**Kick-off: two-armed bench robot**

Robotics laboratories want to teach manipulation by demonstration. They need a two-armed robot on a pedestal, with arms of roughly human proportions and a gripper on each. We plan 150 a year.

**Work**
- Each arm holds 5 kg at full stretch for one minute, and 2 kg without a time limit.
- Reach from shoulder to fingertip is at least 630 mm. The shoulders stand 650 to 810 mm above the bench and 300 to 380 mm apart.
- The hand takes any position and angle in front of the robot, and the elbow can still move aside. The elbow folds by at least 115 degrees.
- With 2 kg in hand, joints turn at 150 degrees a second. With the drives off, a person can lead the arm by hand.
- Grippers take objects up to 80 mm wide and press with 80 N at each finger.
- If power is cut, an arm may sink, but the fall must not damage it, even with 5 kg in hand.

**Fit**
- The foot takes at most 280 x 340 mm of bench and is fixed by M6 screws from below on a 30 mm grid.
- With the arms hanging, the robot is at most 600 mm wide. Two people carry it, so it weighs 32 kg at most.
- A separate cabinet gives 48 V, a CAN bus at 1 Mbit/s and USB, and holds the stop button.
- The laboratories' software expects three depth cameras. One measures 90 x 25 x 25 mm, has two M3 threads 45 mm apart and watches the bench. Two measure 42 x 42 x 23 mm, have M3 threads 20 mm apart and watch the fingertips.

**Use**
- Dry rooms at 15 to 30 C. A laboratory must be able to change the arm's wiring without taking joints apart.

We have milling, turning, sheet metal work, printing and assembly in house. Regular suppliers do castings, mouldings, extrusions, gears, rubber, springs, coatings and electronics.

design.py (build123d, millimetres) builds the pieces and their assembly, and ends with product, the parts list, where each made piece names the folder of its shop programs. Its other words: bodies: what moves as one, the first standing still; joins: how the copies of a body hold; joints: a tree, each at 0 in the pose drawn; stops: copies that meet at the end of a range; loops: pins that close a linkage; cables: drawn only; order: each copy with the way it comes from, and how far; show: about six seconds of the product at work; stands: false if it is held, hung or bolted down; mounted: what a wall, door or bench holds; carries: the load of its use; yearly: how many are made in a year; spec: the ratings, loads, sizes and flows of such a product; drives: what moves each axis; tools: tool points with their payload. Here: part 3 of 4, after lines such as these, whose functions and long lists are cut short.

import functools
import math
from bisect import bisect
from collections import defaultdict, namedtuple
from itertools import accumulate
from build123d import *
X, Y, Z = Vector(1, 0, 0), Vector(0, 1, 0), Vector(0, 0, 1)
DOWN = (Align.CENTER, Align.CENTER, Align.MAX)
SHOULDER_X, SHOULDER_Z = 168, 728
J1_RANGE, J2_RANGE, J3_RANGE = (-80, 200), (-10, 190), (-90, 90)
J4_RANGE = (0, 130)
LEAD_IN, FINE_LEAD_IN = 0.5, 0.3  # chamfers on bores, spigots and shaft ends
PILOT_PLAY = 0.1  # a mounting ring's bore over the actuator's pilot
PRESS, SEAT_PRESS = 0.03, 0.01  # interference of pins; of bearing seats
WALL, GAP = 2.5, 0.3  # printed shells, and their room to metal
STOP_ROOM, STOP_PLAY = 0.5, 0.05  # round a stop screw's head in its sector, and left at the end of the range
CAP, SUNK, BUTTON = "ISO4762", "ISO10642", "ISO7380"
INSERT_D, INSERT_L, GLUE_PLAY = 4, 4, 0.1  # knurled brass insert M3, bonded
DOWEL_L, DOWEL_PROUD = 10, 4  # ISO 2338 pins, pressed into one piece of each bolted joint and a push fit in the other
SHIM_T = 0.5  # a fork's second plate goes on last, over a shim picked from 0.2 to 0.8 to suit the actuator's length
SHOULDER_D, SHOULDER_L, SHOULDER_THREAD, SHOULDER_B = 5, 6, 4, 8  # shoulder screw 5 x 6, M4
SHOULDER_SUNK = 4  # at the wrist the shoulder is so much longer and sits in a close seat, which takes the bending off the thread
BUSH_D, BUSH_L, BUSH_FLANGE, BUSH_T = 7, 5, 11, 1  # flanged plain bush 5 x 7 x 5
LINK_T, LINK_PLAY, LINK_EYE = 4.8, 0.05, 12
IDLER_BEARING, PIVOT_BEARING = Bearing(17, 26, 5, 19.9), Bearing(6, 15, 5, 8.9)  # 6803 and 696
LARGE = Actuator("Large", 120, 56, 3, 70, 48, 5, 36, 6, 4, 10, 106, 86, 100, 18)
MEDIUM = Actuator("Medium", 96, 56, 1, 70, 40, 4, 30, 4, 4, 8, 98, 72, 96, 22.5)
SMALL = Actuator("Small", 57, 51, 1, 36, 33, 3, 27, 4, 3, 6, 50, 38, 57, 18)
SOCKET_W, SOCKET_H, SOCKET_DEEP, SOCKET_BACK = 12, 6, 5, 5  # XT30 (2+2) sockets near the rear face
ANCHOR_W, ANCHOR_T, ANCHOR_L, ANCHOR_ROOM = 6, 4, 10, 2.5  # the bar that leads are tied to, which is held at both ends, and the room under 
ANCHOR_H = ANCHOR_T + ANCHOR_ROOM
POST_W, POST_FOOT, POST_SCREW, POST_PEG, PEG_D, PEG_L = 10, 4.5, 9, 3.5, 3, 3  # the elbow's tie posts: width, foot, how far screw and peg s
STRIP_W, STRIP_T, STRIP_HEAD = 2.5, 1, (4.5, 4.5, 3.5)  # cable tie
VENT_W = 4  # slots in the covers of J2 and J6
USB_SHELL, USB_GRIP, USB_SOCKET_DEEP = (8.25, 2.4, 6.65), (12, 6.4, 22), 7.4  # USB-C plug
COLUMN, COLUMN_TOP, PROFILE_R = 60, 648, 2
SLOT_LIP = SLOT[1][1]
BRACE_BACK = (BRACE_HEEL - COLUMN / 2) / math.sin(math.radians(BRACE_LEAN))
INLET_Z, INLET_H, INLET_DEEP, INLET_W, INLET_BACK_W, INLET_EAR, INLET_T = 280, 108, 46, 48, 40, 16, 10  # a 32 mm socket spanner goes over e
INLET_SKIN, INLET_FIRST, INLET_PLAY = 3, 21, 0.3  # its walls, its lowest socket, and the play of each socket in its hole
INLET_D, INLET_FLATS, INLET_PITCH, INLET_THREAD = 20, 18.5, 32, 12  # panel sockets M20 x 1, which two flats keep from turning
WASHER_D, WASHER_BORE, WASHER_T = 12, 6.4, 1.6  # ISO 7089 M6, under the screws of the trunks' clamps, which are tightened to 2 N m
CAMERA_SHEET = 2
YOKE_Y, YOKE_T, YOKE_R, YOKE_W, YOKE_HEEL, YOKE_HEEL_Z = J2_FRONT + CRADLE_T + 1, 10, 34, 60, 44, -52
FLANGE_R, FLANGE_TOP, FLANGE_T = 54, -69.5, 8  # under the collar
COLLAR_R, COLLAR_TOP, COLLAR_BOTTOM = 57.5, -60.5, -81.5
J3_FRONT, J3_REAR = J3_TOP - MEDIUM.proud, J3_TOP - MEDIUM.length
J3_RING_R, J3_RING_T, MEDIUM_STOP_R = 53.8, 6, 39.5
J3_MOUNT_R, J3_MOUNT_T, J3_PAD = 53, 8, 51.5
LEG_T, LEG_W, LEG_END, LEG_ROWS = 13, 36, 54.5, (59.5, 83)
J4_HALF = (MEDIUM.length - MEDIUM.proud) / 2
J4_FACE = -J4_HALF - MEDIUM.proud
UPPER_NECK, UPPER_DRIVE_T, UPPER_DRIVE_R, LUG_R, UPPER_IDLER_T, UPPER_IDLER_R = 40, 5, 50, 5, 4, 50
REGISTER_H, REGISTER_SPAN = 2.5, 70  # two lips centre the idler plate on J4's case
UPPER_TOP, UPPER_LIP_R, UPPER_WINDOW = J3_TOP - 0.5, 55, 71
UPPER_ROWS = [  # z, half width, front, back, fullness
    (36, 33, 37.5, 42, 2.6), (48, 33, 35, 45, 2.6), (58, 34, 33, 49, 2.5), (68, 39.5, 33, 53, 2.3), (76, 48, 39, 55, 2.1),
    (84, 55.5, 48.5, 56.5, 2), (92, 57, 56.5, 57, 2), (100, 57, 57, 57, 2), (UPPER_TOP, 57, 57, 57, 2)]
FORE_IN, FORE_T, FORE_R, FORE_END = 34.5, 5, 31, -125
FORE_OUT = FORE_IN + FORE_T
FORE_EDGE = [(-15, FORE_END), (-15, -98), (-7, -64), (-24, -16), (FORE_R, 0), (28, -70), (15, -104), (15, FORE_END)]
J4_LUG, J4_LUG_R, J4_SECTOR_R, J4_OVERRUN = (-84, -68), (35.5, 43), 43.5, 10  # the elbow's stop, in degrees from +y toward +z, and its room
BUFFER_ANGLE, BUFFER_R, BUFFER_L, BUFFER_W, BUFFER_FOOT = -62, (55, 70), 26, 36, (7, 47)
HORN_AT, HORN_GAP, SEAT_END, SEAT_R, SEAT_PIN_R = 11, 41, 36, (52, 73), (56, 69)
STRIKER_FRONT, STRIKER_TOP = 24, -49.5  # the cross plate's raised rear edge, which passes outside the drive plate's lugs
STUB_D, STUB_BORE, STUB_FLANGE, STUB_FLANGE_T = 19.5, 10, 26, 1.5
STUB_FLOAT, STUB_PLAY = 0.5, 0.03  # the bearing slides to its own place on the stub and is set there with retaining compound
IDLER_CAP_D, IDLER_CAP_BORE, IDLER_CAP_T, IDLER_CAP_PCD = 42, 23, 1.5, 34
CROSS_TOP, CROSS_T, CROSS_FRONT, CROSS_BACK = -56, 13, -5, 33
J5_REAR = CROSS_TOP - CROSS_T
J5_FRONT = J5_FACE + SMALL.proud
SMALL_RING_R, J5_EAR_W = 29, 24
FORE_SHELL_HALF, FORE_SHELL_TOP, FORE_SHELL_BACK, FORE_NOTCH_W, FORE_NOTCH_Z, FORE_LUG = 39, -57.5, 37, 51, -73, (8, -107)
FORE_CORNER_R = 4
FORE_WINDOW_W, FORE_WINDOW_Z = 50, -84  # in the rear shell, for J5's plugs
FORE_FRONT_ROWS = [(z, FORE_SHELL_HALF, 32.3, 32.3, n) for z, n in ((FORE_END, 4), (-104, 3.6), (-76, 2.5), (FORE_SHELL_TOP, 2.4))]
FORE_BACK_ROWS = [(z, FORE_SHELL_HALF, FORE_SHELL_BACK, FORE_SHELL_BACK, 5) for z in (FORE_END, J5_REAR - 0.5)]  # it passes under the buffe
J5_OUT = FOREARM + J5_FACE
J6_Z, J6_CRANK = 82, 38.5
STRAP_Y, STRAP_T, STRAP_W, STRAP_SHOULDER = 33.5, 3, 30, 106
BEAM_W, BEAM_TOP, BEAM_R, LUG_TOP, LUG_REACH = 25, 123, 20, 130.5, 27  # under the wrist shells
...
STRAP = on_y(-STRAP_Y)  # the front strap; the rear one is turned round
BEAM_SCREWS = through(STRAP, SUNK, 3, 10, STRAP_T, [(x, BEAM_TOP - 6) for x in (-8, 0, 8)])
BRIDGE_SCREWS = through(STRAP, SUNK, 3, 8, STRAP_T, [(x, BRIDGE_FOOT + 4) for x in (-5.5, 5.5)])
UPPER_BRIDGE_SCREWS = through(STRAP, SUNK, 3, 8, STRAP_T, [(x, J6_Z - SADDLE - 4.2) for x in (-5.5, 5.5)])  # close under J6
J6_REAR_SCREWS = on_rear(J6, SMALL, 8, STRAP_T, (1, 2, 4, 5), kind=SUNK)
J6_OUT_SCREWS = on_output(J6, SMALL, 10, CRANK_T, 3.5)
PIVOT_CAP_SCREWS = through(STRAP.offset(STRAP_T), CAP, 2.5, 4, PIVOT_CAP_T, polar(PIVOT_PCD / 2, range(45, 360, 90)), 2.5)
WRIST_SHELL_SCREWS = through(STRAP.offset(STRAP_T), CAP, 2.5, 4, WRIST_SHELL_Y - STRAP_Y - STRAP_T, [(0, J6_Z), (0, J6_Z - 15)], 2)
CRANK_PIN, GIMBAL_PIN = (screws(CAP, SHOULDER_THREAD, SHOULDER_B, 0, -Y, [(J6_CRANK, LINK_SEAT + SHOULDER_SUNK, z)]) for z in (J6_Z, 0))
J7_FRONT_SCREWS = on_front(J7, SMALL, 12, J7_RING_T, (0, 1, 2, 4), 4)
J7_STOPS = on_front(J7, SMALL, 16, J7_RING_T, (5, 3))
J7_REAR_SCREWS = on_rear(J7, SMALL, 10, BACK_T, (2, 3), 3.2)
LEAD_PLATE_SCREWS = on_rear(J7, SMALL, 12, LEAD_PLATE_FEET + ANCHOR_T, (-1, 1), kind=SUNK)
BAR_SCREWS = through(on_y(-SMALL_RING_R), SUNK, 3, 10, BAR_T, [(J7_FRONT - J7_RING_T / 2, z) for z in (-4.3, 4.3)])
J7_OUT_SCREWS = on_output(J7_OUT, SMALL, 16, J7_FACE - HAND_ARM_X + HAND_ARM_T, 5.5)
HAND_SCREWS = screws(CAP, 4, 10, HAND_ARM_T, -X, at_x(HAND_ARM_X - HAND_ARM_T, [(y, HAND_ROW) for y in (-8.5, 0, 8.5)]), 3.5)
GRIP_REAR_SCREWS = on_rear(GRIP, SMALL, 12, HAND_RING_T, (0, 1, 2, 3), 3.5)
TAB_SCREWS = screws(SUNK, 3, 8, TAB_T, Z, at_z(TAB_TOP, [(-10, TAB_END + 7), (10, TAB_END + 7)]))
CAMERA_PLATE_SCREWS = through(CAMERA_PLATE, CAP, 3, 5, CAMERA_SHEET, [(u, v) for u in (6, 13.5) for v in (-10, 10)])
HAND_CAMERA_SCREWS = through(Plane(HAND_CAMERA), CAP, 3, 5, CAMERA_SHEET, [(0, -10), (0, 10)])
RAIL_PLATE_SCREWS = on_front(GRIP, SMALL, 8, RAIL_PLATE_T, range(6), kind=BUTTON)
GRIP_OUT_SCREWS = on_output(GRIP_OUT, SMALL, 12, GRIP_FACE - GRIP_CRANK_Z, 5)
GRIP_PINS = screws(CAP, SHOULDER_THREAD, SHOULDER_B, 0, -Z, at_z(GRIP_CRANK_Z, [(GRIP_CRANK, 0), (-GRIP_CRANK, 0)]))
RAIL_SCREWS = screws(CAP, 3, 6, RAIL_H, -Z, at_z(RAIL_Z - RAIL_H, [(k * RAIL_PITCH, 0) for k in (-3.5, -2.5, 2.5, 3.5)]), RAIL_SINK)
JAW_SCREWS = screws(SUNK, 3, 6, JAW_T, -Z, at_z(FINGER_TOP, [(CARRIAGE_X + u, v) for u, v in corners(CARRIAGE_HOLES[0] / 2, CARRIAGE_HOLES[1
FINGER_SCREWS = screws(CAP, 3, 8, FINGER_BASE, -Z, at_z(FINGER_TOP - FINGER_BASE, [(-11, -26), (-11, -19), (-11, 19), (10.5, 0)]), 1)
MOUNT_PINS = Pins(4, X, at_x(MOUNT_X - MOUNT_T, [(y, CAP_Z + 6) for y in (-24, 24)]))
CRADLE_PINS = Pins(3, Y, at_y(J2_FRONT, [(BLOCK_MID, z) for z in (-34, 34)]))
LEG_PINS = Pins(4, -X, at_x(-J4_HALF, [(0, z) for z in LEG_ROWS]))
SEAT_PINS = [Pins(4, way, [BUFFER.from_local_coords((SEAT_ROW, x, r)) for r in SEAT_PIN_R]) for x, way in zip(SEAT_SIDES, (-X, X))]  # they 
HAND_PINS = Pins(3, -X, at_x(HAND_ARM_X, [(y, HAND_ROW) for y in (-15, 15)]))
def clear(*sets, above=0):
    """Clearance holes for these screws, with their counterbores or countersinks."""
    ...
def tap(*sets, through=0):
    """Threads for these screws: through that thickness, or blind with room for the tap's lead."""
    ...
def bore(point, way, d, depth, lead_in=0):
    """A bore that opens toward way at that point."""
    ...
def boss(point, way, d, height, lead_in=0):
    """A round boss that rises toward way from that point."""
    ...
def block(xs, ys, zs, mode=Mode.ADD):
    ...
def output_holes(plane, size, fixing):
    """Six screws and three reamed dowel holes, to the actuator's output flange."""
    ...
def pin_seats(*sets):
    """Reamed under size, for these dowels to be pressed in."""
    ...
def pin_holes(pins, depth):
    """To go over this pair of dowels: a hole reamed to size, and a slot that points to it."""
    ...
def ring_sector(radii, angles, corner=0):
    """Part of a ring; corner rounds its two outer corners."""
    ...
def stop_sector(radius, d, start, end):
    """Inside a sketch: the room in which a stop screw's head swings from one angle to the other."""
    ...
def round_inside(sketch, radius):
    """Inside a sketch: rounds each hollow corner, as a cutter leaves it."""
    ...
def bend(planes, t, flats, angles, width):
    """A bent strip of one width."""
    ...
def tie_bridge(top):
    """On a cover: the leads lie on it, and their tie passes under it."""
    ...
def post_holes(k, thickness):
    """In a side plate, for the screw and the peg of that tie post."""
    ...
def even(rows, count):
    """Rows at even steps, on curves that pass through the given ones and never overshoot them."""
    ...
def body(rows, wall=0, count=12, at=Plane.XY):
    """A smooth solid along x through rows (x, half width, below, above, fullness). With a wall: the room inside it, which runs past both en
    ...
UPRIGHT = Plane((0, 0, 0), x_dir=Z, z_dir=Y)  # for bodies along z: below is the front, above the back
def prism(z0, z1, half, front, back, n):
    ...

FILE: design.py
def make_collar(front):
    """In halves, so that it comes off with the arm in place."""
    with BuildPart() as collar:
        boss((0, 0, COLLAR_BOTTOM), Z, 2 * COLLAR_R, COLLAR_TOP - COLLAR_BOTTOM, LEAD_IN)
        bore((0, 0, COLLAR_TOP), Z, 2 * (COLLAR_R - WALL), COLLAR_TOP - FLANGE_TOP - WALL)
        bore((0, 0, COLLAR_BOTTOM), -Z, 2 * (FLANGE_R + GAP), FLANGE_TOP - COLLAR_BOTTOM, LEAD_IN)
        block((-YOKE_W / 2 - GAP, YOKE_W / 2 + GAP), (0, YOKE_HEEL + GAP), (FLANGE_TOP, COLLAR_TOP), Mode.SUBTRACT)
        split(bisect_by=on_y(-0.1 if front else 0.1), keep=Keep.TOP if front else Keep.BOTTOM)
        for one in both_sides(COLLAR_SCREW, front):
            side, y = one.out.X, one.seats[0].Y
            block((side * J3_PAD, side * (FLANGE_R + 1)), (y - 5, y + 5), (FLANGE_TOP - FLANGE_T - 0.5, FLANGE_TOP))
            clear(one)
    return collar.part


# ---- Upper arm ----
def make_j3_stop_ring():
    with BuildPart() as ring:
        with BuildSketch(on_z(J3_FRONT)):
            Circle(J3_RING_R)
            Circle((MEDIUM.pilot + PILOT_PLAY) / 2, mode=Mode.SUBTRACT)
            stop_sector(MEDIUM_STOP_R, J3_STOP.d, 270 + J3_RANGE[0], 270 + J3_RANGE[1])
        extrude(amount=J3_RING_T)
        clear(J3_RING_SCREWS)
    return ring.part

def make_j3_mount():
    with BuildPart() as mount:
        with BuildSketch(on_z(J3_REAR)):
            Circle(J3_MOUNT_R)
            Rectangle(2 * J3_PAD, 3 * J3_MOUNT_R, mode=Mode.INTERSECT)
        extrude(amount=-J3_MOUNT_T)
        with BuildSketch(on_z(LEG_END)), Locations((J4_HALF - SHIM_T - LEG_T / 2, 0), (LEG_T / 2 - J4_HALF, 0)):
            RectangleRounded(LEG_T, LEG_W, 2)
        extrude(amount=J3_REAR - J3_MOUNT_T - LEG_END)
        clear(J3_REAR_SCREWS)
        tap(UPPER_DRIVE_SCREWS, UPPER_IDLER_SCREWS, through=LEG_T)
        pin_seats(LEG_PINS)
        tap(*both_sides(UPPER_SHELL_SCREW, True), *both_sides(UPPER_SHELL_SCREW, False))
    return mount.part


def make_elbow_shim():
    with BuildPart() as shim:
        with BuildSketch(on_x(J4_HALF - SHIM_T)), Locations((0, LEG_END)):
            RectangleRounded(LEG_W - 4, LEG_ROWS[1] + LEG_ROWS[0] - 2 * LEG_END, 2, align=(Align.CENTER, Align.MIN))
        extrude(amount=SHIM_T)
        clear(UPPER_IDLER_SCREWS)
    return shim.part


J4_STOP_PLAY = math.degrees(STOP_PLAY / J4_SECTOR_R)


def buffer_foot(play=0):
    """Inside a sketch: the buffer's foot, or its pocket."""
    length, width = BUFFER_FOOT
    with Locations((BUFFER_L - (length + play) / 2, 0)):
        SlotOverall(width + 2 * play, length + play, rotation=90)


def make_elbow_buffer():
    """Hard rubber, in the axes of BUFFER. Its foot lies behind the seat's horns, and J4's case shuts it in."""
    with BuildPart() as buffer:
        with BuildSketch(on_z(BUFFER_R[0])) as outline:
            Rectangle(BUFFER_L, BUFFER_W, align=(Align.MIN, Align.CENTER))
            buffer_foot()
            round_inside(outline, 1.5)
        extrude(amount=BUFFER_R[1] - BUFFER_R[0])
    return buffer.part


def make_buffer_seat():
    """Between the upper arm's side plates, in the axes of BUFFER. Ahead of its foot the rubber is free to bulge."""
    with BuildPart() as seat:
        with BuildSketch(on_z(SEAT_R[0])):
            with Locations((HORN_AT, SEAT_SIDES[0])):
                RectangleRounded(SEAT_END - HORN_AT, SEAT_SIDES[1] - SEAT_SIDES[0], 1, align=(Align.MIN, Align.MIN))
            RectangleRounded(2 * (BUFFER_L - BUFFER_FOOT[0] - 1), HORN_GAP, 3.5, mode=Mode.SUBTRACT)
        extrude(amount=SEAT_R[1] - SEAT_R[0])
        with BuildSketch(on_z(SEAT_R[0])):
            buffer_foot(GAP)
            Rectangle(2 * BUFFER_L - BUFFER_FOOT[0], HORN_GAP)
        extrude(amount=BUFFER_R[1] - SEAT_R[0], mode=Mode.SUBTRACT)
        tap(in_axes(BUFFER, SEAT_SCREW))
        pin_seats(*[in_axes(BUFFER, pins) for pins in SEAT_PINS])
    return seat.part


def seat_ear():
    """On each side plate of the upper arm, for the buffer's seat."""
    inner, outer = SEAT_R[0] - 22, SEAT_R[1] + 2
    points = [BUFFER.from_local_coords((u, 0, r)) for u, r in ((1, inner), (BUFFER_L - 2, outer), (SEAT_END, outer), (SEAT_END - 1, inner))]
    with BuildSketch() as ear:
        Polygon(*[(p.Y, p.Z) for p in points], align=None)
        fillet([v for v in ear.vertices() if Vector(v).length > BUFFER_R[0]], 5)
    return ear.sketch


def make_upper_drive_plate():
    """Holds J4 by its face; the forearm's lug swings in its sector."""
    with BuildPart() as plate:
        with BuildSketch(on_x(-J4_HALF - UPPER_DRIVE_T)) as outline:
            Circle(UPPER_DRIVE_R)
            Rectangle(UPPER_NECK, J3_REAR - J3_MOUNT_T, align=(Align.CENTER, Align.MIN))
            with Locations(*polar(MEDIUM.front_pcd / 2, range(0, 315, 360 // MEDIUM.count))):  # the last screw stands in the ear
                Circle(LUG_R)
            add(seat_ear())
            round_inside(outline, 12)
            Circle((MEDIUM.pilot + PILOT_PLAY) / 2, mode=Mode.SUBTRACT)
            add(ring_sector((MEDIUM.flange / 2, J4_SECTOR_R), (J4_LUG[0] - J4_RANGE[1] - J4_STOP_PLAY, J4_LUG[1] - J4_RANGE[0] + J4_OVERRUN), 2), mode=Mode.SUBTRACT)
        extrude(amount=UPPER_DRIVE_T)
        clear(J4_FRONT_SCREWS, UPPER_DRIVE_SCREWS, SEAT_SCREW)
        pin_holes(SEAT_PINS[0], UPPER_DRIVE_T)
        pin_holes(LEG_PINS, UPPER_DRIVE_T)
    return plate.part


def make_upper_idler_plate():
    with BuildPart() as plate:
        with BuildSketch(on_x(J4_HALF)) as outline:
            Circle(UPPER_IDLER_R)
            Rectangle(UPPER_NECK, J3_REAR - J3_MOUNT_T, align=(Align.CENTER, Align.MIN))
            add(seat_ear())
            round_inside(outline, 12)
        extrude(amount=UPPER_IDLER_T)
        with BuildSketch(on_x(J4_HALF)):
            for middle in (90, 270):
                add(ring_sector(((MEDIUM.rear_d + PILOT_PLAY) / 2, UPPER_IDLER_R), (middle - REGISTER_SPAN / 2, middle + REGISTER_SPAN / 2)))
        extrude(amount=-REGISTER_H)
        bore((J4_HALF, 0, 0), -X, STUB_FLANGE + 1, STUB_FLANGE_T)
        bore((J4_HALF + STUB_FLANGE_T, 0, 0), -X, STUB_D, UPPER_IDLER_T, FINE_LEAD_IN)
        clear(J4_REAR_SCREWS, UPPER_IDLER_SCREWS)
        pin_holes(SEAT_PINS[1], SHIM_T + UPPER_IDLER_T)
        post_holes(0, UPPER_IDLER_T)
    return plate.part


def make_tie_post(k):
    """On the idler plate of the upper arm, or of the forearm. It holds the leads above the idler cap's screws"""
    top, base = ELBOW_TIES[k], ELBOW_TIES[k].offset(-POST_HEIGHTS[k])
    with BuildPart() as post:
        with BuildSketch(base), Locations((-ANCHOR_L / 2 + 1, 0)):
            RectangleRounded(POST_SCREW, POST_W, 2, align=(Align.MAX, Align.CENTER))
        extrude(amount=POST_FOOT)
        with BuildSketch(base):
            RectangleRounded(ANCHOR_L, POST_W, 2)
        extrude(amount=POST_HEIGHTS[k] - ANCHOR_H + 1)
        with Locations(top):
            Box(ANCHOR_L, ANCHOR_W, POST_HEIGHTS[k], align=DOWN)
        with Locations(top.offset(-ANCHOR_T)):
            Box(STRIP_W + 1.5, POST_W, ANCHOR_ROOM - 1, align=DOWN, mode=Mode.SUBTRACT)
        boss(base.from_local_coords((POST_PEG, 0, 0)), -X, PEG_D, PEG_L, FINE_LEAD_IN)
        clear(POST_SCREWS[k])
    return post.part


def make_idler_stub():
    """Along z from J4's rear face, which traps its flange."""
    with BuildPart() as stub:
        boss((0, 0, 0), Z, STUB_FLANGE, STUB_FLANGE_T)
        boss((0, 0, 0), Z, STUB_D + PRESS, FORE_IN - STUB_FLOAT - J4_HALF, FINE_LEAD_IN)
        boss((0, 0, 0), Z, IDLER_BEARING.bore - STUB_PLAY, FORE_OUT - J4_HALF, LEAD_IN)
        bore((0, 0, 0), -Z, STUB_BORE, FORE_OUT - J4_HALF)
    return stub.part


@functools.cache
def upper_skin():
    return body(UPPER_ROWS, 0, 25, UPRIGHT) - body(UPPER_ROWS, WALL, 25, UPRIGHT)


def make_upper_shell(front):
    with BuildPart() as shell:
        add(upper_skin())
        split(bisect_by=on_y(-0.1 if front else 0.1), keep=Keep.TOP if front else Keep.BOTTOM)
        Cylinder(UPPER_LIP_R, 100, rotation=(0, 90, 0), mode=Mode.SUBTRACT)
        half = UPPER_NECK / 2 + GAP
        block((-50, 50), (-half, half), (0, UPPER_WINDOW), Mode.SUBTRACT)
        block((-J4_HALF - UPPER_DRIVE_T - GAP, J4_HALF + UPPER_DRIVE_T + GAP), (-half, half), (0, J3_REAR), Mode.SUBTRACT)
        for one in both_sides(UPPER_SHELL_SCREW, front):
            boss(one.seats[0] - one.out * one.grip, one.out, 10, 3)
            clear(one)
        if not front:
            with BuildSketch(on_y(30)), Locations((0, J3_REAR - 4)):  # a finger reaches J3's plugs
                RectangleRounded(62, 30, 6, align=(Align.CENTER, Align.MIN))
            extrude(amount=-30, mode=Mode.SUBTRACT)
            tie_bridge(UPPER_TIE)
    return shell.part


# ---- Forearm ----
def forearm_outline():
    with BuildSketch() as outline:
        Polygon(*FORE_EDGE[::-1], align=None)
        fillet([v for v in outline.vertices() if FORE_END < v.Y < -FORE_R], 40)
        Circle(FORE_R)
        round_inside(outline, 14)
    return outline.sketch


def forearm_holes(side):
    """The screws that pass through the side plate on that side."""
    sets = (CROSS_SCREWS, J5_EAR_SCREWS, FORE_SHELL_SCREW, opposite(FORE_SHELL_SCREW, Plane.XZ))
    return [s if side > 0 else opposite(s, Plane.YZ) for s in sets]


def make_forearm_drive_plate():
    with BuildPart() as plate:
        extrude(on_x(-FORE_OUT) * forearm_outline(), FORE_T, dir=X)
        boss((-FORE_IN, 0, 0), X, MEDIUM.flange, FORE_IN + J4_FACE, LEAD_IN)
        extrude(on_x(-FORE_IN) * ring_sector(J4_LUG_R, J4_LUG, 1.5), FORE_IN + J4_FACE, dir=X)  # the elbow's stop
        bore((-FORE_OUT, 0, 0), -X, 14, FORE_OUT + J4_FACE)
        output_holes(J4_OUT, MEDIUM, J4_OUT_SCREWS)
        clear(*forearm_holes(-1))
    return plate.part


def make_forearm_idler_plate():
    with BuildPart() as plate:
        extrude(on_x(FORE_IN) * forearm_outline(), FORE_T, dir=X)
        bore((FORE_OUT, 0, 0), X, IDLER_BEARING.outside - SEAT_PRESS, FORE_T, FINE_LEAD_IN)  # seat of the 6803 bearing
        tap(IDLER_CAP_SCREWS, through=FORE_T)
        clear(*forearm_holes(1))
        post_holes(1, FORE_T)
    return plate.part


def make_idler_cap():
    with BuildPart() as cap:
        with BuildSketch(on_x(FORE_OUT)):
            Circle(IDLER_CAP_D / 2)
            Circle(IDLER_CAP_BORE / 2, mode=Mode.SUBTRACT)
        extrude(amount=IDLER_CAP_T)
        clear(IDLER_CAP_SCREWS)
    return cap.part


def make_cross_plate(striker=True):
    """Carries J5; the slanted face on its raised rear edge meets the elbow's buffer."""
    with BuildPart() as plate:
        with BuildSketch(on_z(J5_REAR)), Locations((0, CROSS_FRONT)):
            RectangleRounded(2 * FORE_IN, CROSS_BACK - CROSS_FRONT, 1, align=(Align.CENTER, Align.MIN))
        extrude(amount=STRIKER_TOP - J5_REAR)
        block((-FORE_OUT, FORE_OUT), (CROSS_FRONT, STRIKER_FRONT), (CROSS_TOP, STRIKER_TOP), Mode.SUBTRACT)
        if striker:
            split(bisect_by=Plane((0, 0, 0), z_dir=BUFFER.x_dir), keep=Keep.BOTTOM)
        clear(J5_REAR_SCREWS)
        tap(CROSS_SCREWS, opposite(CROSS_SCREWS, Plane.YZ))
    return plate.part


def make_j5_ring():
    with BuildPart() as ring:
        with BuildSketch(on_z(FORE_END)) as outline:
            Circle(SMALL_RING_R)
            RectangleRounded(2 * FORE_IN, J5_EAR_W, 1)
            round_inside(outline, 4)
        extrude(amount=J5_FRONT - FORE_END)
        bore((0, 0, J5_FRONT), Z, SMALL.pilot + PILOT_PLAY, J5_FRONT - FORE_END, FINE_LEAD_IN)
        clear(J5_FRONT_SCREWS, J5_STOPS)
        tap(J5_EAR_SCREWS, opposite(J5_EAR_SCREWS, Plane.YZ))
    return ring.part


def make_forearm_shell(front):
    rows, way = (FORE_FRONT_ROWS, -1) if front else (FORE_BACK_ROWS, 1)
    lug_y, lug_z = way * FORE_LUG[0], FORE_LUG[1]
    with BuildPart() as shell:
        add(body(rows, 0, 7, UPRIGHT))
        add(body(rows, WALL, 7, UPRIGHT), mode=Mode.SUBTRACT)
        split(bisect_by=on_y(way * 0.5), keep=Keep.TOP if front else Keep.BOTTOM)
        for side in (-1, 1):
            block((side * (FORE_IN - 5), side * (FORE_IN + 3.5)), (lug_y - way * 4.5, way * 18), (lug_z - 5, lug_z + 5))
            with BuildSketch(on_x(side * FORE_IN)):
                add(forearm_outline())
                offset(amount=GAP)
            extrude(amount=side * 10, mode=Mode.SUBTRACT)
            if not front:  # no feather edge is left beside the plate
                block((side * (FORE_IN - 2), side * FORE_IN), (18, FORE_R - 2), (lug_z + 20, 0), Mode.SUBTRACT)
            bore((side * FORE_IN, lug_y, lug_z), X * side, INSERT_D + GLUE_PLAY, INSERT_L + 2)
        if front:
            with BuildSketch(on_y(0)) as face:
                with Locations((0, FORE_END)):
                    RectangleRounded(2 * FORE_SHELL_HALF + 0.2, FORE_SHELL_TOP - FORE_END, FORE_CORNER_R, align=(Align.CENTER, Align.MIN))
                with Locations((0, FORE_NOTCH_Z)):  # room for the upper arm when the elbow folds
                    RectangleRounded(FORE_NOTCH_W, 40, FORE_CORNER_R, align=(Align.CENTER, Align.MIN), mode=Mode.SUBTRACT)
                fillet([v for v in face.vertices().group_by(Axis.Y)[-1] if abs(v.X) < FORE_NOTCH_W / 2 + 0.1], FORE_CORNER_R / 2)
            extrude(amount=40, mode=Mode.INTERSECT)
        else:
            with BuildSketch(on_y(20)), Locations((0, FORE_WINDOW_Z)):  # a finger reaches J5's plugs
                RectangleRounded(FORE_WINDOW_W, 21, 4, align=(Align.CENTER, Align.MIN))
            extrude(amount=-30, mode=Mode.SUBTRACT)
            tie_bridge(FORE_TIE)
    return shell.part


# ---- Wrist ----
def make_wrist_beam():
    under = J6_Z + SADDLE
    with BuildPart() as beam:
        with BuildSketch(on_z(under)) as outline:
            Circle(BEAM_R)
            RectangleRounded(BEAM_W, 2 * STRAP_Y, 1)
            round_inside(outline, 5)
        extrude(amount=BEAM_TOP - under)
        boss((0, 0, BEAM_TOP), Z, SMALL.flange, J5_OUT - BEAM_TOP, FINE_LEAD_IN)
        with BuildSketch(on_z(BEAM_TOP)) as lug:  # meets two screw heads on the J5 ring
            Circle(SMALL.flange / 2 + 0.2)
            RectangleRounded(2 * STOP_FLANK, LUG_REACH, 1, align=(Align.CENTER, Align.MAX))
            round_inside(lug, 3.5)
        extrude(amount=LUG_TOP - BEAM_TOP)
        output_holes(J5_OUTPUT, SMALL, J5_OUT_SCREWS)
        tap(BEAM_SCREWS, opposite(BEAM_SCREWS, Plane.XZ))
    return beam.part


def make_wrist_strap():
    """Both straps have this shape. J6 is screwed to the rear one, which is of aluminium and takes its heat to beam and bridge."""
    with BuildPart() as strap:
        with BuildSketch(STRAP):
            half = [(STRAP_W / 2, 0), (STRAP_W / 2, STRAP_SHOULDER), (BEAM_W / 2, STRAP_SHOULDER + 5), (BEAM_W / 2, BEAM_TOP)]
            Polygon(*half, *[(-x, z) for x, z in half[::-1]], align=None)
            Circle(STRAP_W / 2)
            Circle(PIVOT_HOLE / 2, mode=Mode.SUBTRACT)
        extrude(amount=STRAP_T)
        clear(BEAM_SCREWS, BRIDGE_SCREWS, UPPER_BRIDGE_SCREWS, opposite(J6_REAR_SCREWS, Plane.XZ))
        tap(PIVOT_CAP_SCREWS, WRIST_SHELL_SCREWS, through=STRAP_T)
    return strap.part


def make_wrist_bridge():
    with BuildPart() as bridge:
        with BuildSketch(on_x(-BRIDGE_W / 2)):
            with Locations((0, BRIDGE_FOOT)):
                Rectangle(2 * STRAP_Y, J6_Z - SADDLE - BRIDGE_FOOT, align=(Align.CENTER, Align.MIN))
            Circle(BRIDGE_ARCH, mode=Mode.SUBTRACT)  # the gimbal swings under it
        extrude(amount=BRIDGE_W)
        tap(BRIDGE_SCREWS, opposite(BRIDGE_SCREWS, Plane.XZ), through=14)
        tap(UPPER_BRIDGE_SCREWS, opposite(UPPER_BRIDGE_SCREWS, Plane.XZ))
    return bridge.part


def make_wrist_crank():
    with BuildPart() as crank:
        with BuildSketch(on_y(J6_FACE)) as outline:
            with Locations((0, J6_Z)):
                Circle(CRANK_R)
                RectangleRounded(TAIL_REACH, 2 * TAIL_FLANK, 1, align=(Align.MAX, Align.CENTER))  # meets two screw heads on J6
            with Locations((J6_CRANK / 2, J6_Z)):
                SlotCenterToCenter(J6_CRANK, LINK_EYE)
            round_inside(outline, 3.5)
        extrude(amount=CRANK_T)
        boss((J6_CRANK, J6_FACE, J6_Z), Y, LINK_EYE, SHOULDER_SUNK + SHOULDER_B - CRANK_T)  # for the whole thread
        output_holes(J6, SMALL, J6_OUT_SCREWS)
        tap(CRANK_PIN, through=SHOULDER_B)
        bore((J6_CRANK, LINK_SEAT, J6_Z), -Y, SHOULDER_D, SHOULDER_SUNK)
    return crank.part


def link_eyes(points):
    for u, v in points:
        bore((u, v, LINK_T / 2), Z, BUSH_D, LINK_T)


def make_wrist_link():
    """Flat about z = 0, its lower eye at the origin; it bows round J7."""
    with BuildPart() as link:
        with BuildSketch() as outline:
            Polygon(*LINK_BOW, align=None)
            fillet(outline.vertices().filter_by_position(Axis.Y, LINK_EYE / 2, J6_Z - LINK_EYE), 6)
            with Locations((0, 0), (0, J6_Z)):
                Circle(LINK_EYE / 2)
            round_inside(outline, 3.5)
        extrude(amount=LINK_T / 2, both=True)
        link_eyes([(0, 0), (0, J6_Z)])
    return link.part


def make_pivot_cap():
    inner = -STRAP_Y - STRAP_T
    with BuildPart() as cap:
        boss((0, inner, 0), -Y, PIVOT_CAP_D, PIVOT_CAP_T, FINE_LEAD_IN)
        boss((0, inner, 0), Y, PIVOT_SPIGOT, -inner - PIVOT_Y, FINE_LEAD_IN)
        bore((0, -PIVOT_Y, 0), Y, PIVOT_BEARING.outside - SEAT_PRESS, PIVOT_BEARING.width, FINE_LEAD_IN)  # seat of the 696 bearing
        bore((0, -PIVOT_Y, 0), Y, PIVOT_LIP_D, 10)
        clear(PIVOT_CAP_SCREWS)
        block((-PIVOT_CAP_D, 0), (inner - PIVOT_CAP_T, inner - PIVOT_CAP_T + MARK_DEEP), (-MARK_W / 2, MARK_W / 2), Mode.SUBTRACT)  # zero mark
    return cap.part


def make_pivot_pin():
    """Along z from the gimbal bar's inner face."""
    with BuildPart() as pin:
        boss((0, 0, BAR_T), -Z, PIVOT_BEARING.bore + PRESS, BAR_T, FINE_LEAD_IN)
        boss((0, 0, BAR_T), Z, COLLAR_D, COLLAR_L)
        boss((0, 0, BAR_T + COLLAR_L), Z, PIVOT_BEARING.bore + SEAT_PRESS / 2, PIVOT_BEARING.width, FINE_LEAD_IN)
        bore((0, 0, BAR_T + COLLAR_L + PIVOT_BEARING.width), Z, PIN_CENTRE, PIN_CENTRE)
    return pin.part


def make_gimbal_ring(channels=True):
    with BuildPart() as ring:
        with BuildSketch(on_x(J7_FRONT - J7_RING_T)) as outline:
            Circle(SMALL_RING_R)
            Rectangle(2 * (SMALL_RING_R + CHEEK), CHEEK_W)
            round_inside(outline, 3.5)
            if channels:
                with GridLocations(2 * (SMALL_RING_R + CHEEK), 1, 2, 1):
                    Rectangle(2 * CHEEK, BAR_W, mode=Mode.SUBTRACT)
        extrude(amount=J7_RING_T)
        bore((J7_FRONT, 0, 0), X, SMALL.pilot + PILOT_PLAY, J7_RING_T, FINE_LEAD_IN)
        clear(J7_FRONT_SCREWS, J7_STOPS)
        tap(BAR_SCREWS, opposite(BAR_SCREWS, Plane.XZ))
        for y, z in corners(SMALL_RING_R + CHEEK, CHEEK_HOLE_Z):
            bore((J7_FRONT - J7_RING_T / 2, y, z), Y * y, CHEEK_HOLE_D, CHEEK_HOLE_DEEP)
    return ring.part


def make_gimbal_bar():
    with BuildPart() as bar:
        with BuildSketch(on_y(-SMALL_RING_R)):
            Circle((BAR_W - BAR_PLAY) / 2)
            Rectangle(J7_RING_T - J7_FRONT, BAR_W - BAR_PLAY, align=(Align.MAX, Align.CENTER))
        extrude(amount=BAR_T)
        bore((0, -SMALL_RING_R - BAR_T, 0), -Y, PIVOT_BEARING.bore, BAR_T, FINE_LEAD_IN)
        clear(BAR_SCREWS)
    return bar.part


def make_gimbal_back():
    """On J7's rear face; the link drives the gimbal by its boss."""
    with BuildPart() as back:
        with BuildSketch(on_x(J7_REAR)) as outline:
            with Locations((J7_REAR_SCREWS.seats[0].Y, 0)):
                RectangleRounded(BACK_W, BACK_H, 3)
            with Locations((LINK_SEAT, 0)):
                Rectangle(BACK_BOSS, BACK_W, align=(Align.MIN, Align.CENTER))
            round_inside(outline, 3.5)
        extrude(amount=BACK_T)
        block((J7_REAR, J6_CRANK + LINK_EYE / 2), (LINK_SEAT, J7_REAR_SCREWS.seats[0].Y + BACK_W / 2), (-BACK_W / 2, BACK_W / 2))
        clear(J7_REAR_SCREWS)
        tap(GIMBAL_PIN, through=J7_REAR_SCREWS.seats[0].Y + BACK_W / 2 - LINK_SEAT - SHOULDER_SUNK)
        bore((J6_CRANK, LINK_SEAT, 0), -Y, SHOULDER_D, SHOULDER_SUNK)
    return back.part


def make_lead_plate(left=False):
    """On J7's rear face. The leads from J6 are tied to its ear, and those to the hand beside J7's axis; each bar lies between a slot and the edge"""
    inner = J7_REAR + LEAD_PLATE_FEET
    ear, axis = ([tuple(top.from_local_coords((along, side * ANCHOR_W / 2, 0)))[1:] for along in (-ANCHOR_L, ANCHOR_L / 2)] for top, side in ((EAR_TIE, 1), (AXIS_TIE, -1)))
    with BuildPart() as plate:
        with BuildSketch(on_x(inner)) as outline:
            Polygon(*ear, (EAR_TIE.origin.Y, LEAD_PLATE_TOP), (0, LEAD_PLATE_TOP), *axis, (-5, LEAD_PLATE_END), (6, LEAD_PLATE_END), LEAD_PLATE_WAIST, align=None)
            fillet(outline.vertices(), 2)
        extrude(amount=ANCHOR_T)
        for seat in LEAD_PLATE_SCREWS.seats:
            boss(seat, -X, LEAD_PLATE_FOOT_D, LEAD_PLATE_SCREWS.grip)
        for top, side in ((EAR_TIE, -1), (AXIS_TIE, 1)):
            with Locations(top), Locations((0, side * (ANCHOR_W / 2 + STRIP_T), 0)):
                Box(STRIP_W + 1, 2 * STRIP_T, ANCHOR_T, align=DOWN, mode=Mode.SUBTRACT)
        clear(LEAD_PLATE_SCREWS)
        if left:
            mirror(about=Plane.YZ, mode=Mode.REPLACE)
    return plate.part


def wrist_body(wall):
    with BuildPart() as skin:
        with BuildSketch(Plane.XZ) as neck:
            with Locations((0, J6_Z)):
                Circle(WRIST_SHELL_R - wall)
                Rectangle(WRIST_NECK_W - 2 * wall, J6_Z - WRIST_NECK_END + wall, align=(Align.CENTER, Align.MAX))
            round_inside(neck, 6)
        extrude(amount=WRIST_SHELL_Y - wall, both=True)
        fillet([e for e in skin.edges() if abs(e.center().Y) > STRAP_Y and e.center().Z > WRIST_NECK_END], WRIST_EDGE_R - wall)
        add(prism(J6_Z, WRIST_SHELL_TOP - wall, WRIST_SHELL_R - 0.9 - wall, WRIST_SHELL_Y - 0.6 - wall, WRIST_SHELL_Y - 0.6 - wall, 2.7))
    return skin.part


@functools.cache
def wrist_skin():
    with BuildPart() as skin:
        add(wrist_body(0))
        add(wrist_body(WRIST_WALL), mode=Mode.SUBTRACT)
        reach = STRAP_Y + STRAP_T + GAP
        block((-BEAM_W / 2 - GAP, BEAM_W / 2 + GAP), (-reach, reach), (J6_Z, BEAM_TOP + GAP), Mode.SUBTRACT)
        bore((0, 0, WRIST_SHELL_TOP), Z, SMALL.flange + 1, 5)
    return skin.part


def make_wrist_shell(front, left=False):
    fixing = WRIST_SHELL_SCREWS if front else opposite(WRIST_SHELL_SCREWS, Plane.XZ)
    with BuildPart() as shell:
        add(wrist_skin())
        split(bisect_by=on_y(-0.1 if front else 0.1), keep=Keep.TOP if front else Keep.BOTTOM)
        for seat in fixing.seats:
            boss(seat - fixing.out * fixing.grip, fixing.out, 9, 2)
        clear(fixing)
        if front:
            block((-STOP_FLANK - 1.5, STOP_FLANK + 1.5), (-LUG_REACH - GAP, 0), (BEAM_TOP, WRIST_SHELL_TOP), Mode.SUBTRACT)
            block((WRIST_NECK_W / 2 + 0.5, 40), (WRIST_WALL + 0.2 - WRIST_SHELL_Y, CRANK_WINDOW_Y), (WRIST_NECK_END, J6_Z + 35), Mode.SUBTRACT)  # crank and link
            block((WRIST_NECK_W / 2 - WRIST_WALL - 0.5, 40), (WRIST_WALL + 0.2 - WRIST_SHELL_Y, CRANK_WINDOW_Y), (J6_Z - 30.5, J6_Z - 20), Mode.SUBTRACT)
            block((WRIST_NECK_W / 2, 40), (CRANK_WINDOW_Y, 0), (J6_Z - LINK_EYE / 2 - 1, J6_Z + LINK_EYE / 2 + 1), Mode.SUBTRACT)  # slips over the crank
        else:
            with BuildSketch(on_y(WRIST_SHELL_Y)), Locations((0, J6_Z)):  # a finger reaches J6's plugs
                add(ring_sector((WRIST_WINDOW_R, 40), (140, 220)))
            extrude(amount=22, mode=Mode.SUBTRACT)
            with BuildSketch(*[Plane((0, sum(WRIST_VENT_Y) / 2, J6_Z), x_dir=Y, z_dir=(cos(a), 0, sin(a))).offset(SMALL.d / 2) for a in WRIST_VENTS]):
                SlotOverall(WRIST_VENT_Y[1] - WRIST_VENT_Y[0], VENT_W)
            extrude(amount=SMALL.d / 2, mode=Mode.SUBTRACT)
            for top in WRIST_TIES:
                tie_bridge(top)
        if left:
            mirror(about=Plane.YZ, mode=Mode.REPLACE)
    return shell.part

# ---- Hand ----
def make_hand_arm():
    with BuildPart() as arm:
        with BuildSketch(on_x(HAND_ARM_X - HAND_ARM_T)) as outline:
            Circle(HAND_ARM_R + 0.5)
            Rectangle(2 * STOP_FLANK, -HAND_TOP, align=(Align.CENTER, Align.MAX))  # meets two screw heads on the gimbal ring
            with Locations((0, GRIP_REAR)):
                RectangleRounded(HAND_FOOT_W, HAND_RING_T, 1, align=(Align.CENTER, Align.MIN))
            fillet([v for v in outline.vertices() if -HAND_ARM_R < v.Y < 0 and abs(abs(v.X) - STOP_FLANK) < 0.01], 3.5)
            with Locations((0, HAND_TOP)):
                Rectangle(HAND_WAIST + 2 * HAND_WAIST_R, HAND_WAIST_R)
            with Locations(*[(side * (HAND_WAIST / 2 + HAND_WAIST_R), HAND_TOP + HAND_WAIST_R) for side in (-1, 1)]):
                Circle(HAND_WAIST_R, mode=Mode.SUBTRACT)
        extrude(amount=HAND_ARM_T)
        boss((HAND_ARM_X, 0, 0), X, SMALL.flange, J7_FACE - HAND_ARM_X, FINE_LEAD_IN)
        output_holes(J7_OUT, SMALL, J7_OUT_SCREWS)
        clear(HAND_SCREWS)
        pin_holes(HAND_PINS, HAND_ARM_T)
    return arm.part


def make_hand_ring(left=False):
    with BuildPart() as ring:
        with BuildSketch(on_z(GRIP_REAR)) as outline:
            Circle(SMALL.d / 2)
            Rectangle(-HAND_ARM_X, HAND_FOOT_W, align=(Align.MAX, Align.CENTER))
            round_inside(outline, 3.5)
        extrude(amount=HAND_RING_T)
        block((HAND_ARM_X, HAND_ARM_X + HAND_LUG), (-HAND_LUG / 2, HAND_LUG / 2), (HAND_TOP, HAND_LUG_TOP))  # backs the arm, and passes outside the straps
        with BuildSketch(on_z(TAB_TOP - TAB_T)) as tab:  # carries the camera
            Circle(SMALL.d / 2)
            RectangleRounded(TAB_W, -TAB_END, 3, align=(Align.CENTER, Align.MAX))
            round_inside(tab, 3.5)
        extrude(amount=TAB_T)
        bore((0, 0, HAND_TOP), Z, HAND_BORE, HAND_RING_T, HAND_BORE_CHAMFER)
        clear(GRIP_REAR_SCREWS, TAB_SCREWS)
        tap(HAND_SCREWS)
        pin_seats(HAND_PINS)
        if left:
            mirror(about=Plane.YZ, mode=Mode.REPLACE)
    return ring.part


def make_camera_arm():
    with BuildPart() as arm:
        bend(ARM_LEGS, CAMERA_ARM_T, CAMERA_ARM_FLATS, [-CAMERA_SLOPE], TAB_W)
        tap(TAB_SCREWS, CAMERA_PLATE_SCREWS, through=CAMERA_ARM_T)
    return arm.part


def make_camera_plate():
    with BuildPart() as plate:
        with BuildSketch(CAMERA_PLATE) as outline:
            Rectangle(CAMERA_PLATE_L, CAMERA_PLATE_W, align=(Align.MIN, Align.CENTER))
            fillet(outline.vertices().group_by(Axis.X)[-1], EYE_R)
            fillet(outline.vertices().group_by(Axis.X)[0], 1)
        extrude(amount=CAMERA_SHEET)
        clear(CAMERA_PLATE_SCREWS, HAND_CAMERA_SCREWS)
    return plate.part


def make_rail_plate():
    """Steps down round the crank to carry the rail; its bent ends stop the jaws."""
    with BuildPart() as plate:
        bend(RAIL_LEGS[:3], RAIL_PLATE_T, RAIL_FLATS[:3], RAIL_BENDS[:2], RAIL_PLATE_W)
        fork = RAIL_LEGS[2].location * Pos(RAIL_FLATS[2] - RAIL_FORK_L, 0, 0)
        bend([Plane(fork), RAIL_LEGS[3]], RAIL_PLATE_T, (RAIL_FORK_L, RAIL_FLATS[3]), RAIL_BENDS[2:], RAIL_FORK_W)
        with Locations(fork * Pos(RAIL_FORK_L - 1, 0, 0)):
            Box(20, RAIL_FORK_GAP, 40, align=(Align.MIN, Align.CENTER, Align.CENTER), mode=Mode.SUBTRACT)
        mirror(about=Plane.YZ)
        boss((0, 0, GRIP_FRONT), -Z, SMALL.d, RAIL_PLATE_T)
        bore((0, 0, GRIP_FRONT), Z, SMALL.pilot + 0.4, RAIL_PLATE_T)
        clear(RAIL_PLATE_SCREWS)
        tap(RAIL_SCREWS, through=RAIL_PLATE_T)
    return plate.part


def make_grip_crank():
    with BuildPart() as crank:
        with BuildSketch(on_z(GRIP_CRANK_Z)) as outline:
            Circle(CRANK_R)
            SlotCenterToCenter(2 * GRIP_CRANK, LINK_EYE)
            round_inside(outline, 5)
        extrude(amount=GRIP_CRANK_T)
        boss((0, 0, GRIP_CRANK_Z + GRIP_CRANK_T), Z, SMALL.flange, GRIP_FACE - GRIP_CRANK_Z - GRIP_CRANK_T, FINE_LEAD_IN)
        output_holes(GRIP_OUT, SMALL, GRIP_OUT_SCREWS)
        tap(GRIP_PINS, through=GRIP_CRANK_T)
    return crank.part


def make_grip_link():
    with BuildPart() as link:
        with BuildSketch() as outline:
            Rectangle(GRIP_LINK, LINK_W, align=(Align.MIN, Align.CENTER))
            with Locations((0, 0), (GRIP_LINK, 0)):
                Circle(LINK_EYE / 2)
            round_inside(outline, 6)
        extrude(amount=LINK_T / 2, both=True)
        link_eyes([(0, 0), (GRIP_LINK, 0)])
    return link.part


def make_jaw_plate():
    """About its carriage; the post takes the link, and the nose meets the rail plate's end."""
    with BuildPart() as plate:
        with BuildSketch(on_z(FINGER_TOP)) as outline:
            with Locations((0, JAW_BACK)):
                RectangleRounded(JAW_L, JAW_W / 2 + JAW_BACK, 2, align=(Align.CENTER, Align.MAX))
            Rectangle(JAW_NOSE - STOP_PLAY, RAIL_FORK_W, align=(Align.MIN, Align.CENTER))
            round_inside(outline, 1.9)
        extrude(amount=JAW_T)
        boss((*JAW_PIVOT, JAW_TOP), Z, BUSH_FLANGE, POST_TOP - JAW_TOP, FINE_LEAD_IN)
        clear(JAW_SCREWS)
        bore((*JAW_PIVOT, POST_TOP), Z, SHOULDER_D - PRESS, POST_TOP - FINGER_TOP, FINE_LEAD_IN)  # reamed for the ISO 2338 pin
        tap(FINGER_SCREWS, through=JAW_T)
    return plate.part


def make_grip_pad():
    with BuildPart() as pad:
        with BuildSketch(), Locations((0, PAD_R - PAD_L / 2)):
            Circle(PAD_R)
            Rectangle(4 * PAD_R, 2 * PAD_R, align=(Align.CENTER, Align.MIN), mode=Mode.SUBTRACT)
            Rectangle(2 * PAD_R, PAD_L - PAD_R, align=(Align.CENTER, Align.MIN))
        extrude(amount=PAD_T)
    return pad.part


def make_finger():
    root, tip = FINGER_TOP - FINGER_BASE, FINGER_BASE - FINGER_L
    with BuildPart() as finger:
        with BuildSketch(Plane((0, 0, root), x_dir=X, z_dir=-Y)):
            with BuildLine():
                Spline(*FINGER_BACK)
                Polyline(FINGER_BACK[-1], (FINGER_TIP_X, tip), FINGER_PALM[0])
                Spline(*FINGER_PALM)
                Line(FINGER_PALM[-1], FINGER_BACK[0])
            make_face()
        extrude(amount=JAW_W, both=True)
        with BuildSketch(Plane((0, 0, root), x_dir=Y, z_dir=X)):
            with BuildLine():
                half, z = FINGER_SIDE[-1]
                Spline(*FINGER_SIDE, tangents=((-1, -1), (0, -1)))
                Spline(*[(-y, z) for y, z in FINGER_SIDE], tangents=((1, -1), (0, -1)))
                ThreePointArc((half, z), (0, tip - 0.3), (-half, z))
                Line(FINGER_SIDE[0], (-FINGER_SIDE[0][0], 0))
            make_face()
        extrude(amount=JAW_L, both=True, mode=Mode.INTERSECT)
        block((-JAW_L / 2, JAW_L / 2), (-JAW_W / 2, JAW_W / 2), (root, FINGER_TOP))
        block((-JAW_L / 2, JAW_L / 2), (JAW_BACK + GAP, JAW_BACK + 3.5), (FINGER_TOP, FINGER_TOP + FINGER_TAB))  # shields the carriage
        clear(FINGER_SCREWS, above=25)
        for x, z in FINGER_HOLES:
            for side in (-1, 1):
                bore((x, side * JAW_W / 2, root + z), Y * side, FINGER_HOLE_D, JAW_W / 2 - 9)
    return finger.part


# ---- Where each copy stands, what it moves with, and the order of assembly ----
PLACES, BODIES, JOINS, SCREW_SIZES = defaultdict(list), defaultdict(list), [], {}
SCREW_WORD = {CAP: "Cap screw", SUNK: "Countersunk screw", BUTTON: "Button screw"}
BODIES["pedestal"] = []


class Bench:
    """Steps of assembly on one link. Places are given about the link's origin; flip mirrors them for the other arm."""

    def __init__(self, origin, flip, moves_with, steps=None):
        self.origin, self.flip, self.body, self.steps = Vector(origin), flip, moves_with, [] if steps is None else steps

    def way(self, v):
        v = Vector(v)
        return Vector(-v.X, v.Y, v.Z) if self.flip else v

    def point(self, p):
        return self.origin + self.way(p)

    def on(self, moves_with=None, origin=None, flip=None):
        """The same list of steps, on another link."""
        return Bench(self.origin if origin is None else origin, self.flip if flip is None else flip, moves_with or self.body, self.steps)

    def last(self):
        """The same link, in the steps that close the robot."""
        return covers.on(self.body, self.origin, self.flip)

    def wired(self):
        """The same link, in the steps that fit the harness over the covers."""
        return harness.on(self.body, self.origin, self.flip)

    def aside(self, moves_with=None):
        return Bench(self.origin, self.flip, moves_with or self.body)

    def place(self, piece, at=Plane.XY, even="y", moves_with=None):
        """even: the piece's own axis across which it is symmetric, so that a turn stands for the mirror."""
        at = at if isinstance(at, Plane) else Plane(at)
        x, z = self.way(at.x_dir), self.way(at.z_dir)
        PLACES[piece].append(Plane(self.point(at.origin), x_dir=-x if self.flip and even == "x" else x, z_dir=-z if self.flip and even == "z" else z).location)
        name = f"{piece}-{len(PLACES[piece])}"
        BODIES[moves_with or self.body].append(name)
        return name

    def step(self, names, way=None, travel=0):
        self.steps.append({"put": names, **({"from": list(self.way(way)), "travel": travel} if self.steps and way is not None else {})})

    def put(self, piece, way=None, travel=30, at=Plane.XY, even="y", moves_with=None, about=(0, 0, 0)):
        name = self.place(piece, Pos(2 * Vector(about)) if self.flip and any(about) else at, even, moves_with)
        self.step([name], way, travel)
        return name

    def each(self, piece, places, way, travel, holder=None, join="press"):
        names = [self.place(piece, at) for at in places]
        self.step(names, way, travel)
        JOINS.extend([name, holder, join] for name in names if holder)
        return names

    def screw(self, *sets, at=Location(), black=False):
        for s in sets:
            piece = f"{'Shell screw' if black else SCREW_WORD[s.kind]} M{s.d}x{s.length}"
            SCREW_SIZES[piece] = s.kind, s.d, s.length
            places = [at * facing(p, s.out) for p in s.seats]
            names = self.each(piece, places, Plane(places[0]).z_dir, s.length + s.sunk + 1)
        return names

    def screw_on_washers(self, s):
        self.each("Washer", [facing(seat - s.out * WASHER_T, s.out) for seat in s.seats], s.out, 5)
        self.screw(s)

    def slot_nuts(self, s, along, travel):
        """Slid into the profile's slots, under these screws."""
        for seat in sorted(s.seats, key=along.dot):
            self.put("Slot nut", along, travel, Plane(seat - s.out * (s.grip + SLOT_LIP), x_dir=along, z_dir=s.out))

    def unit(self, parts, way, travel):
        names = [self.place(piece, at, "y", moves_with) for piece, at, moves_with in parts]
        self.step(names, way, travel)
        return names

    def actuator(self, size, case, output, drives):
        """The first step of a group."""
        return self.unit([(f"{size.name} actuator case", case, None), (f"{size.name} actuator output", output, drives)], None, 0)

    def plug(self, size, case, holder, plugs=("Plug", "Plug")):
        for piece, socket in zip(plugs, sockets(size)):
            at = case.location * socket.location
            self.each(piece, [at], Plane(at).z_dir, SOCKET_DEEP + 2, holder)

    def tie(self, piece, holder, *tops, even="x"):
        for top in tops:
            name = self.place(piece, top, even)
            self.steps.append({"put": [name], "in_place": "tied"})
            JOINS.append([name, holder, "tie"])

    def pins(self, pins, holder):
        places = [facing(p + pins.out * (DOWEL_PROUD - DOWEL_L), pins.out) for p in pins.seats]
        self.each(f"Dowel {pins.d}x{DOWEL_L}", places, pins.out, DOWEL_L, holder)

    def pivot(self, piece, seat, out, link, turn=Location()):
        """A shoulder screw through the link's eye."""
        return self.put(piece, Plane(turn * facing(seat, out)).z_dir, SHOULDER_L + SHOULDER_SUNK + SHOULDER_B + 1, turn * facing(seat, out), moves_with=link)

    def mount(self, group, name, way=None, travel=30, path=None):
        self.steps.append({"group": name, "steps": group.steps})
        self.steps.append({"put": ["@" + name], **({"path": [list(self.way(p)) for p in path]} if path else {"from": list(self.way(way)), "travel": travel})})


HALF_TURN = Rot(0, 0, 180)
SIDES = {"right": -1, "left": 1}
HALVES = (True, "front", -Y), (False, "rear", Y)
CHEST = Vector(0, 0, SHOULDER_Z)
line = Bench((0, 0, 0), False, "pedestal")
covers = Bench((0, 0, 0), False, "pedestal")  # boards and covers go on last, so each comes off again without an arm being opened
harness = Bench((0, 0, 0), False, "pedestal")
joints, loops, stops, drives, tools = [], [], [], [], []


def build_pedestal():
    stand = line.aside()
    stand.put("Base plate")
    stand.put("Column", Z)
    stand.screw(COLUMN_SCREWS)
    for flip in (False, True):
        foot = stand.on(flip=flip)
        foot.slot_nuts(FOOT_COLUMN_SCREWS, Z, COLUMN_TOP)
        foot.put("Foot bracket", X)
        foot.screw(FOOT_COLUMN_SCREWS, FOOT_BASE_SCREWS)
    brace = stand.aside()
    brace.put("Brace", at=BRACE)
    brace.slot_nuts(HEEL_BRACE_SCREWS, BRACE_WAY, BRACE_BACK)
    brace.slot_nuts(HEAD_BRACE_SCREWS, BRACE_WAY, 40)
    brace.put("Brace heel", BRACE_OUT)
    brace.screw(HEEL_BRACE_SCREWS)
    brace.put("Brace head", BRACE_OUT)
    brace.screw(HEAD_BRACE_SCREWS)
    stand.slot_nuts(HEAD_COLUMN_SCREWS, Z, COLUMN_TOP)
    stand.mount(brace, "brace", Y, 40)
    stand.screw(HEAD_COLUMN_SCREWS, HEEL_BASE_SCREWS)
    inlet = stand.aside()
    inlet.put("Inlet box")
    for piece, z in zip(("Arm inlet", "Arm inlet", "USB inlet"), INLET_ROWS):
        inlet.put(piece, Y, INLET_THREAD + 2, Plane((0, INLET_WALL, z), x_dir=X, z_dir=Y))
        inlet.put("Inlet nut", -Y, INLET_DEEP, Plane((0, INLET_WALL - INLET_SKIN, z), x_dir=X, z_dir=-Y))
    for fixing in (INLET_SCREWS, INLET_CLAMP_SCREWS, DUCT_SCREWS):
        stand.slot_nuts(fixing, Z, COLUMN_TOP)
    stand.mount(inlet, "inlet", Y)
    stand.screw(INLET_SCREWS)
    stand.screw_on_washers(INLET_CLAMP_SCREWS)
    line.steps.extend(stand.steps)


def build_chest():
    chest = line.on(origin=CHEST)
    cap = chest.aside()
    holder = cap.put("Column cap")
    for flip in (False, True):
        cap.on(flip=flip).pins(MOUNT_PINS, holder)
    chest.mount(cap, "column cap", Z)
    chest.screw(CAP_SCREWS)
    hub = chest.put("USB hub", Z)
    chest.put("Carrier guide", Z)
    chest.screw(HUB_SCREWS)
    for socket in HUB_SOCKETS:
        chest.each("USB plug", [socket.location], socket.z_dir, USB_SOCKET_DEEP + 1, hub)
    camera = chest.aside()
    camera.put("Camera bracket")
    camera.unit([("Chest camera", CHEST_CAMERA, None), ("Chest camera glass", CHEST_CAMERA, None)], -BRACKET_LEGS[1].z_dir, 10)
    camera.screw(CHEST_CAMERA_SCREWS)
    chest.mount(camera, "chest camera", -Y)
    chest.screw(BRACKET_SCREWS)
    motors = {}
    for side, sign in SIDES.items():
        half = chest.on(flip=sign < 0)
        unit = half.aside()
        output = Plane(J1.origin, x_dir=J1_OUT.x_dir, z_dir=X)
        motors[side] = unit.actuator(LARGE, J1, output, f"{side} shoulder")
        unit.plug(LARGE, J1, motors[side][0], ("Plug", "Blank plug"))
        unit.put("Mount plate", -X)
        unit.screw(J1_REAR_SCREWS)
        unit.put("J1 stop ring", X)
        unit.screw(J1_RING_SCREWS)
        half.mount(unit, f"{side} J1 unit", X, 40)
        half.screw(MOUNT_SCREWS)
    chest.put("Tie plate", Z)
    chest.screw(TIE_SCREWS)
    return motors


def close_chest():
    chest = covers.on(origin=CHEST)
    boards = chest.aside()
    boards.put("Board carrier")
    for turn, way in ((BOARD_TURN, -X), (Location(), X)):
        boards.each("Standoff", [turn * facing(p, X) for p in STANDOFFS.seats], way, 8)
        boards.put("Splitter board", way, 10, turn * BOARD.location)
        boards.screw(BOARD_SCREWS, at=turn)
    chest.mount(boards, "boards", Y, 90)
    chest.screw(CARRIER_SCREWS)
    covers.put("Trunk cover", Y, 40)
    covers.screw_on_washers(DUCT_SCREWS)
    front = chest.aside()
    shell = front.put("Chest front shell")
    front.each("Insert", [facing((p.X, 0, p.Z), Y) for p in CHEST_JOIN_SCREWS.seats], Y, 6, shell, "glue")
    chest.mount(front, "chest front", -Y, 90)
    rear = chest.put("Chest rear shell", Y, 90)
    chest.screw(CHEST_TOP_SCREWS, opposite(CHEST_TOP_SCREWS, Plane.XZ), CHEST_JOIN_SCREWS, black=True)
    for flip in (False, True):
        chest.on(flip=flip).wired().tie("Bundle tie", rear, CHEST_TIE)


def hinge(name, on, moves, at, axis, span=None):
    joints.append({"name": name, "type": "hinge", "on": on, "moves": moves, "at": list(at), "axis": list(axis), **({"range": list(span)} if span else {})})


def drive(joint, motor, size):
    rated, peak, rpm = {LARGE: (40, 120, 200), MEDIUM: (20, 60, 195), SMALL: (5, 14, 315)}[size]  # N m and no-load speed at 48 V
    drives.append({"joint": joint, "by": motor, "rated": rated, "peak": peak, "speed": 6 * rpm, "brake": False})


def stop(joint, span, *pairs):
    stops.extend({"joint": joint, "at": end, "between": list(pair)} for end, pair in zip(span, pairs * 2))


def build_shoulder(side, j1_motor):
    shoulder = line.on(f"{side} shoulder", (SIDES[side] * SHOULDER_X, 0, SHOULDER_Z), side == "left")
    adapter = shoulder.aside()
    adapter.pins(CRADLE_PINS, adapter.put("Adapter", even="z"))
    j1_stop = adapter.screw(J1_STOP)[0]
    shoulder.mount(adapter, f"{side} adapter", -X, 20)
    shoulder.screw(J1_OUT_SCREWS)
    unit = shoulder.aside()
    motor = unit.actuator(LARGE, J2, J2_OUT, f"{side} yoke")
    cradle = unit.put("Cradle", Y, even="z")
    unit.screw(J2_FRONT_SCREWS)
    shoulder.mount(unit, f"{side} J2 unit", path=[Y * (DOWEL_PROUD + 2), X * -30])
    shoulder.screw(CRADLE_SCREWS)
    shoulder.put("Stay shim", -Y, even="z")
    shoulder.put("Cradle stay", -Y, even="z")
    shoulder.screw(J2_REAR_SCREWS, STAY_SCREWS)
    closing = shoulder.last()
    closing.plug(LARGE, J2, motor[0], ("Blank plug", "Plug"))
    closing.put("Shoulder shell", -Y, 90, even="z")
    closing.screw(SHOULDER_SHELL_SCREW, opposite(SHOULDER_SHELL_SCREW, Plane.XY), black=True)
    band = closing.put("Neck band", Y, 50, even="z")
    closing.screw(NECK_BAND_SCREWS, black=True)
    shoulder.wired().tie("Bundle tie", band, NECK_TIE)
    hinge(f"{side} J1", "pedestal", shoulder.body, shoulder.point(J1_OUT.origin), -X, J1_RANGE)
    drive(f"{side} J1", j1_motor, LARGE)
    stop(f"{side} J1", J1_RANGE, (j1_stop, f"J1 stop ring-{len(PLACES['Cradle'])}"))
    hinge(f"{side} J2", shoulder.body, f"{side} yoke", shoulder.origin, Y * -SIDES[side], J2_RANGE)
    drive(f"{side} J2", motor, LARGE)
    return shoulder, cradle
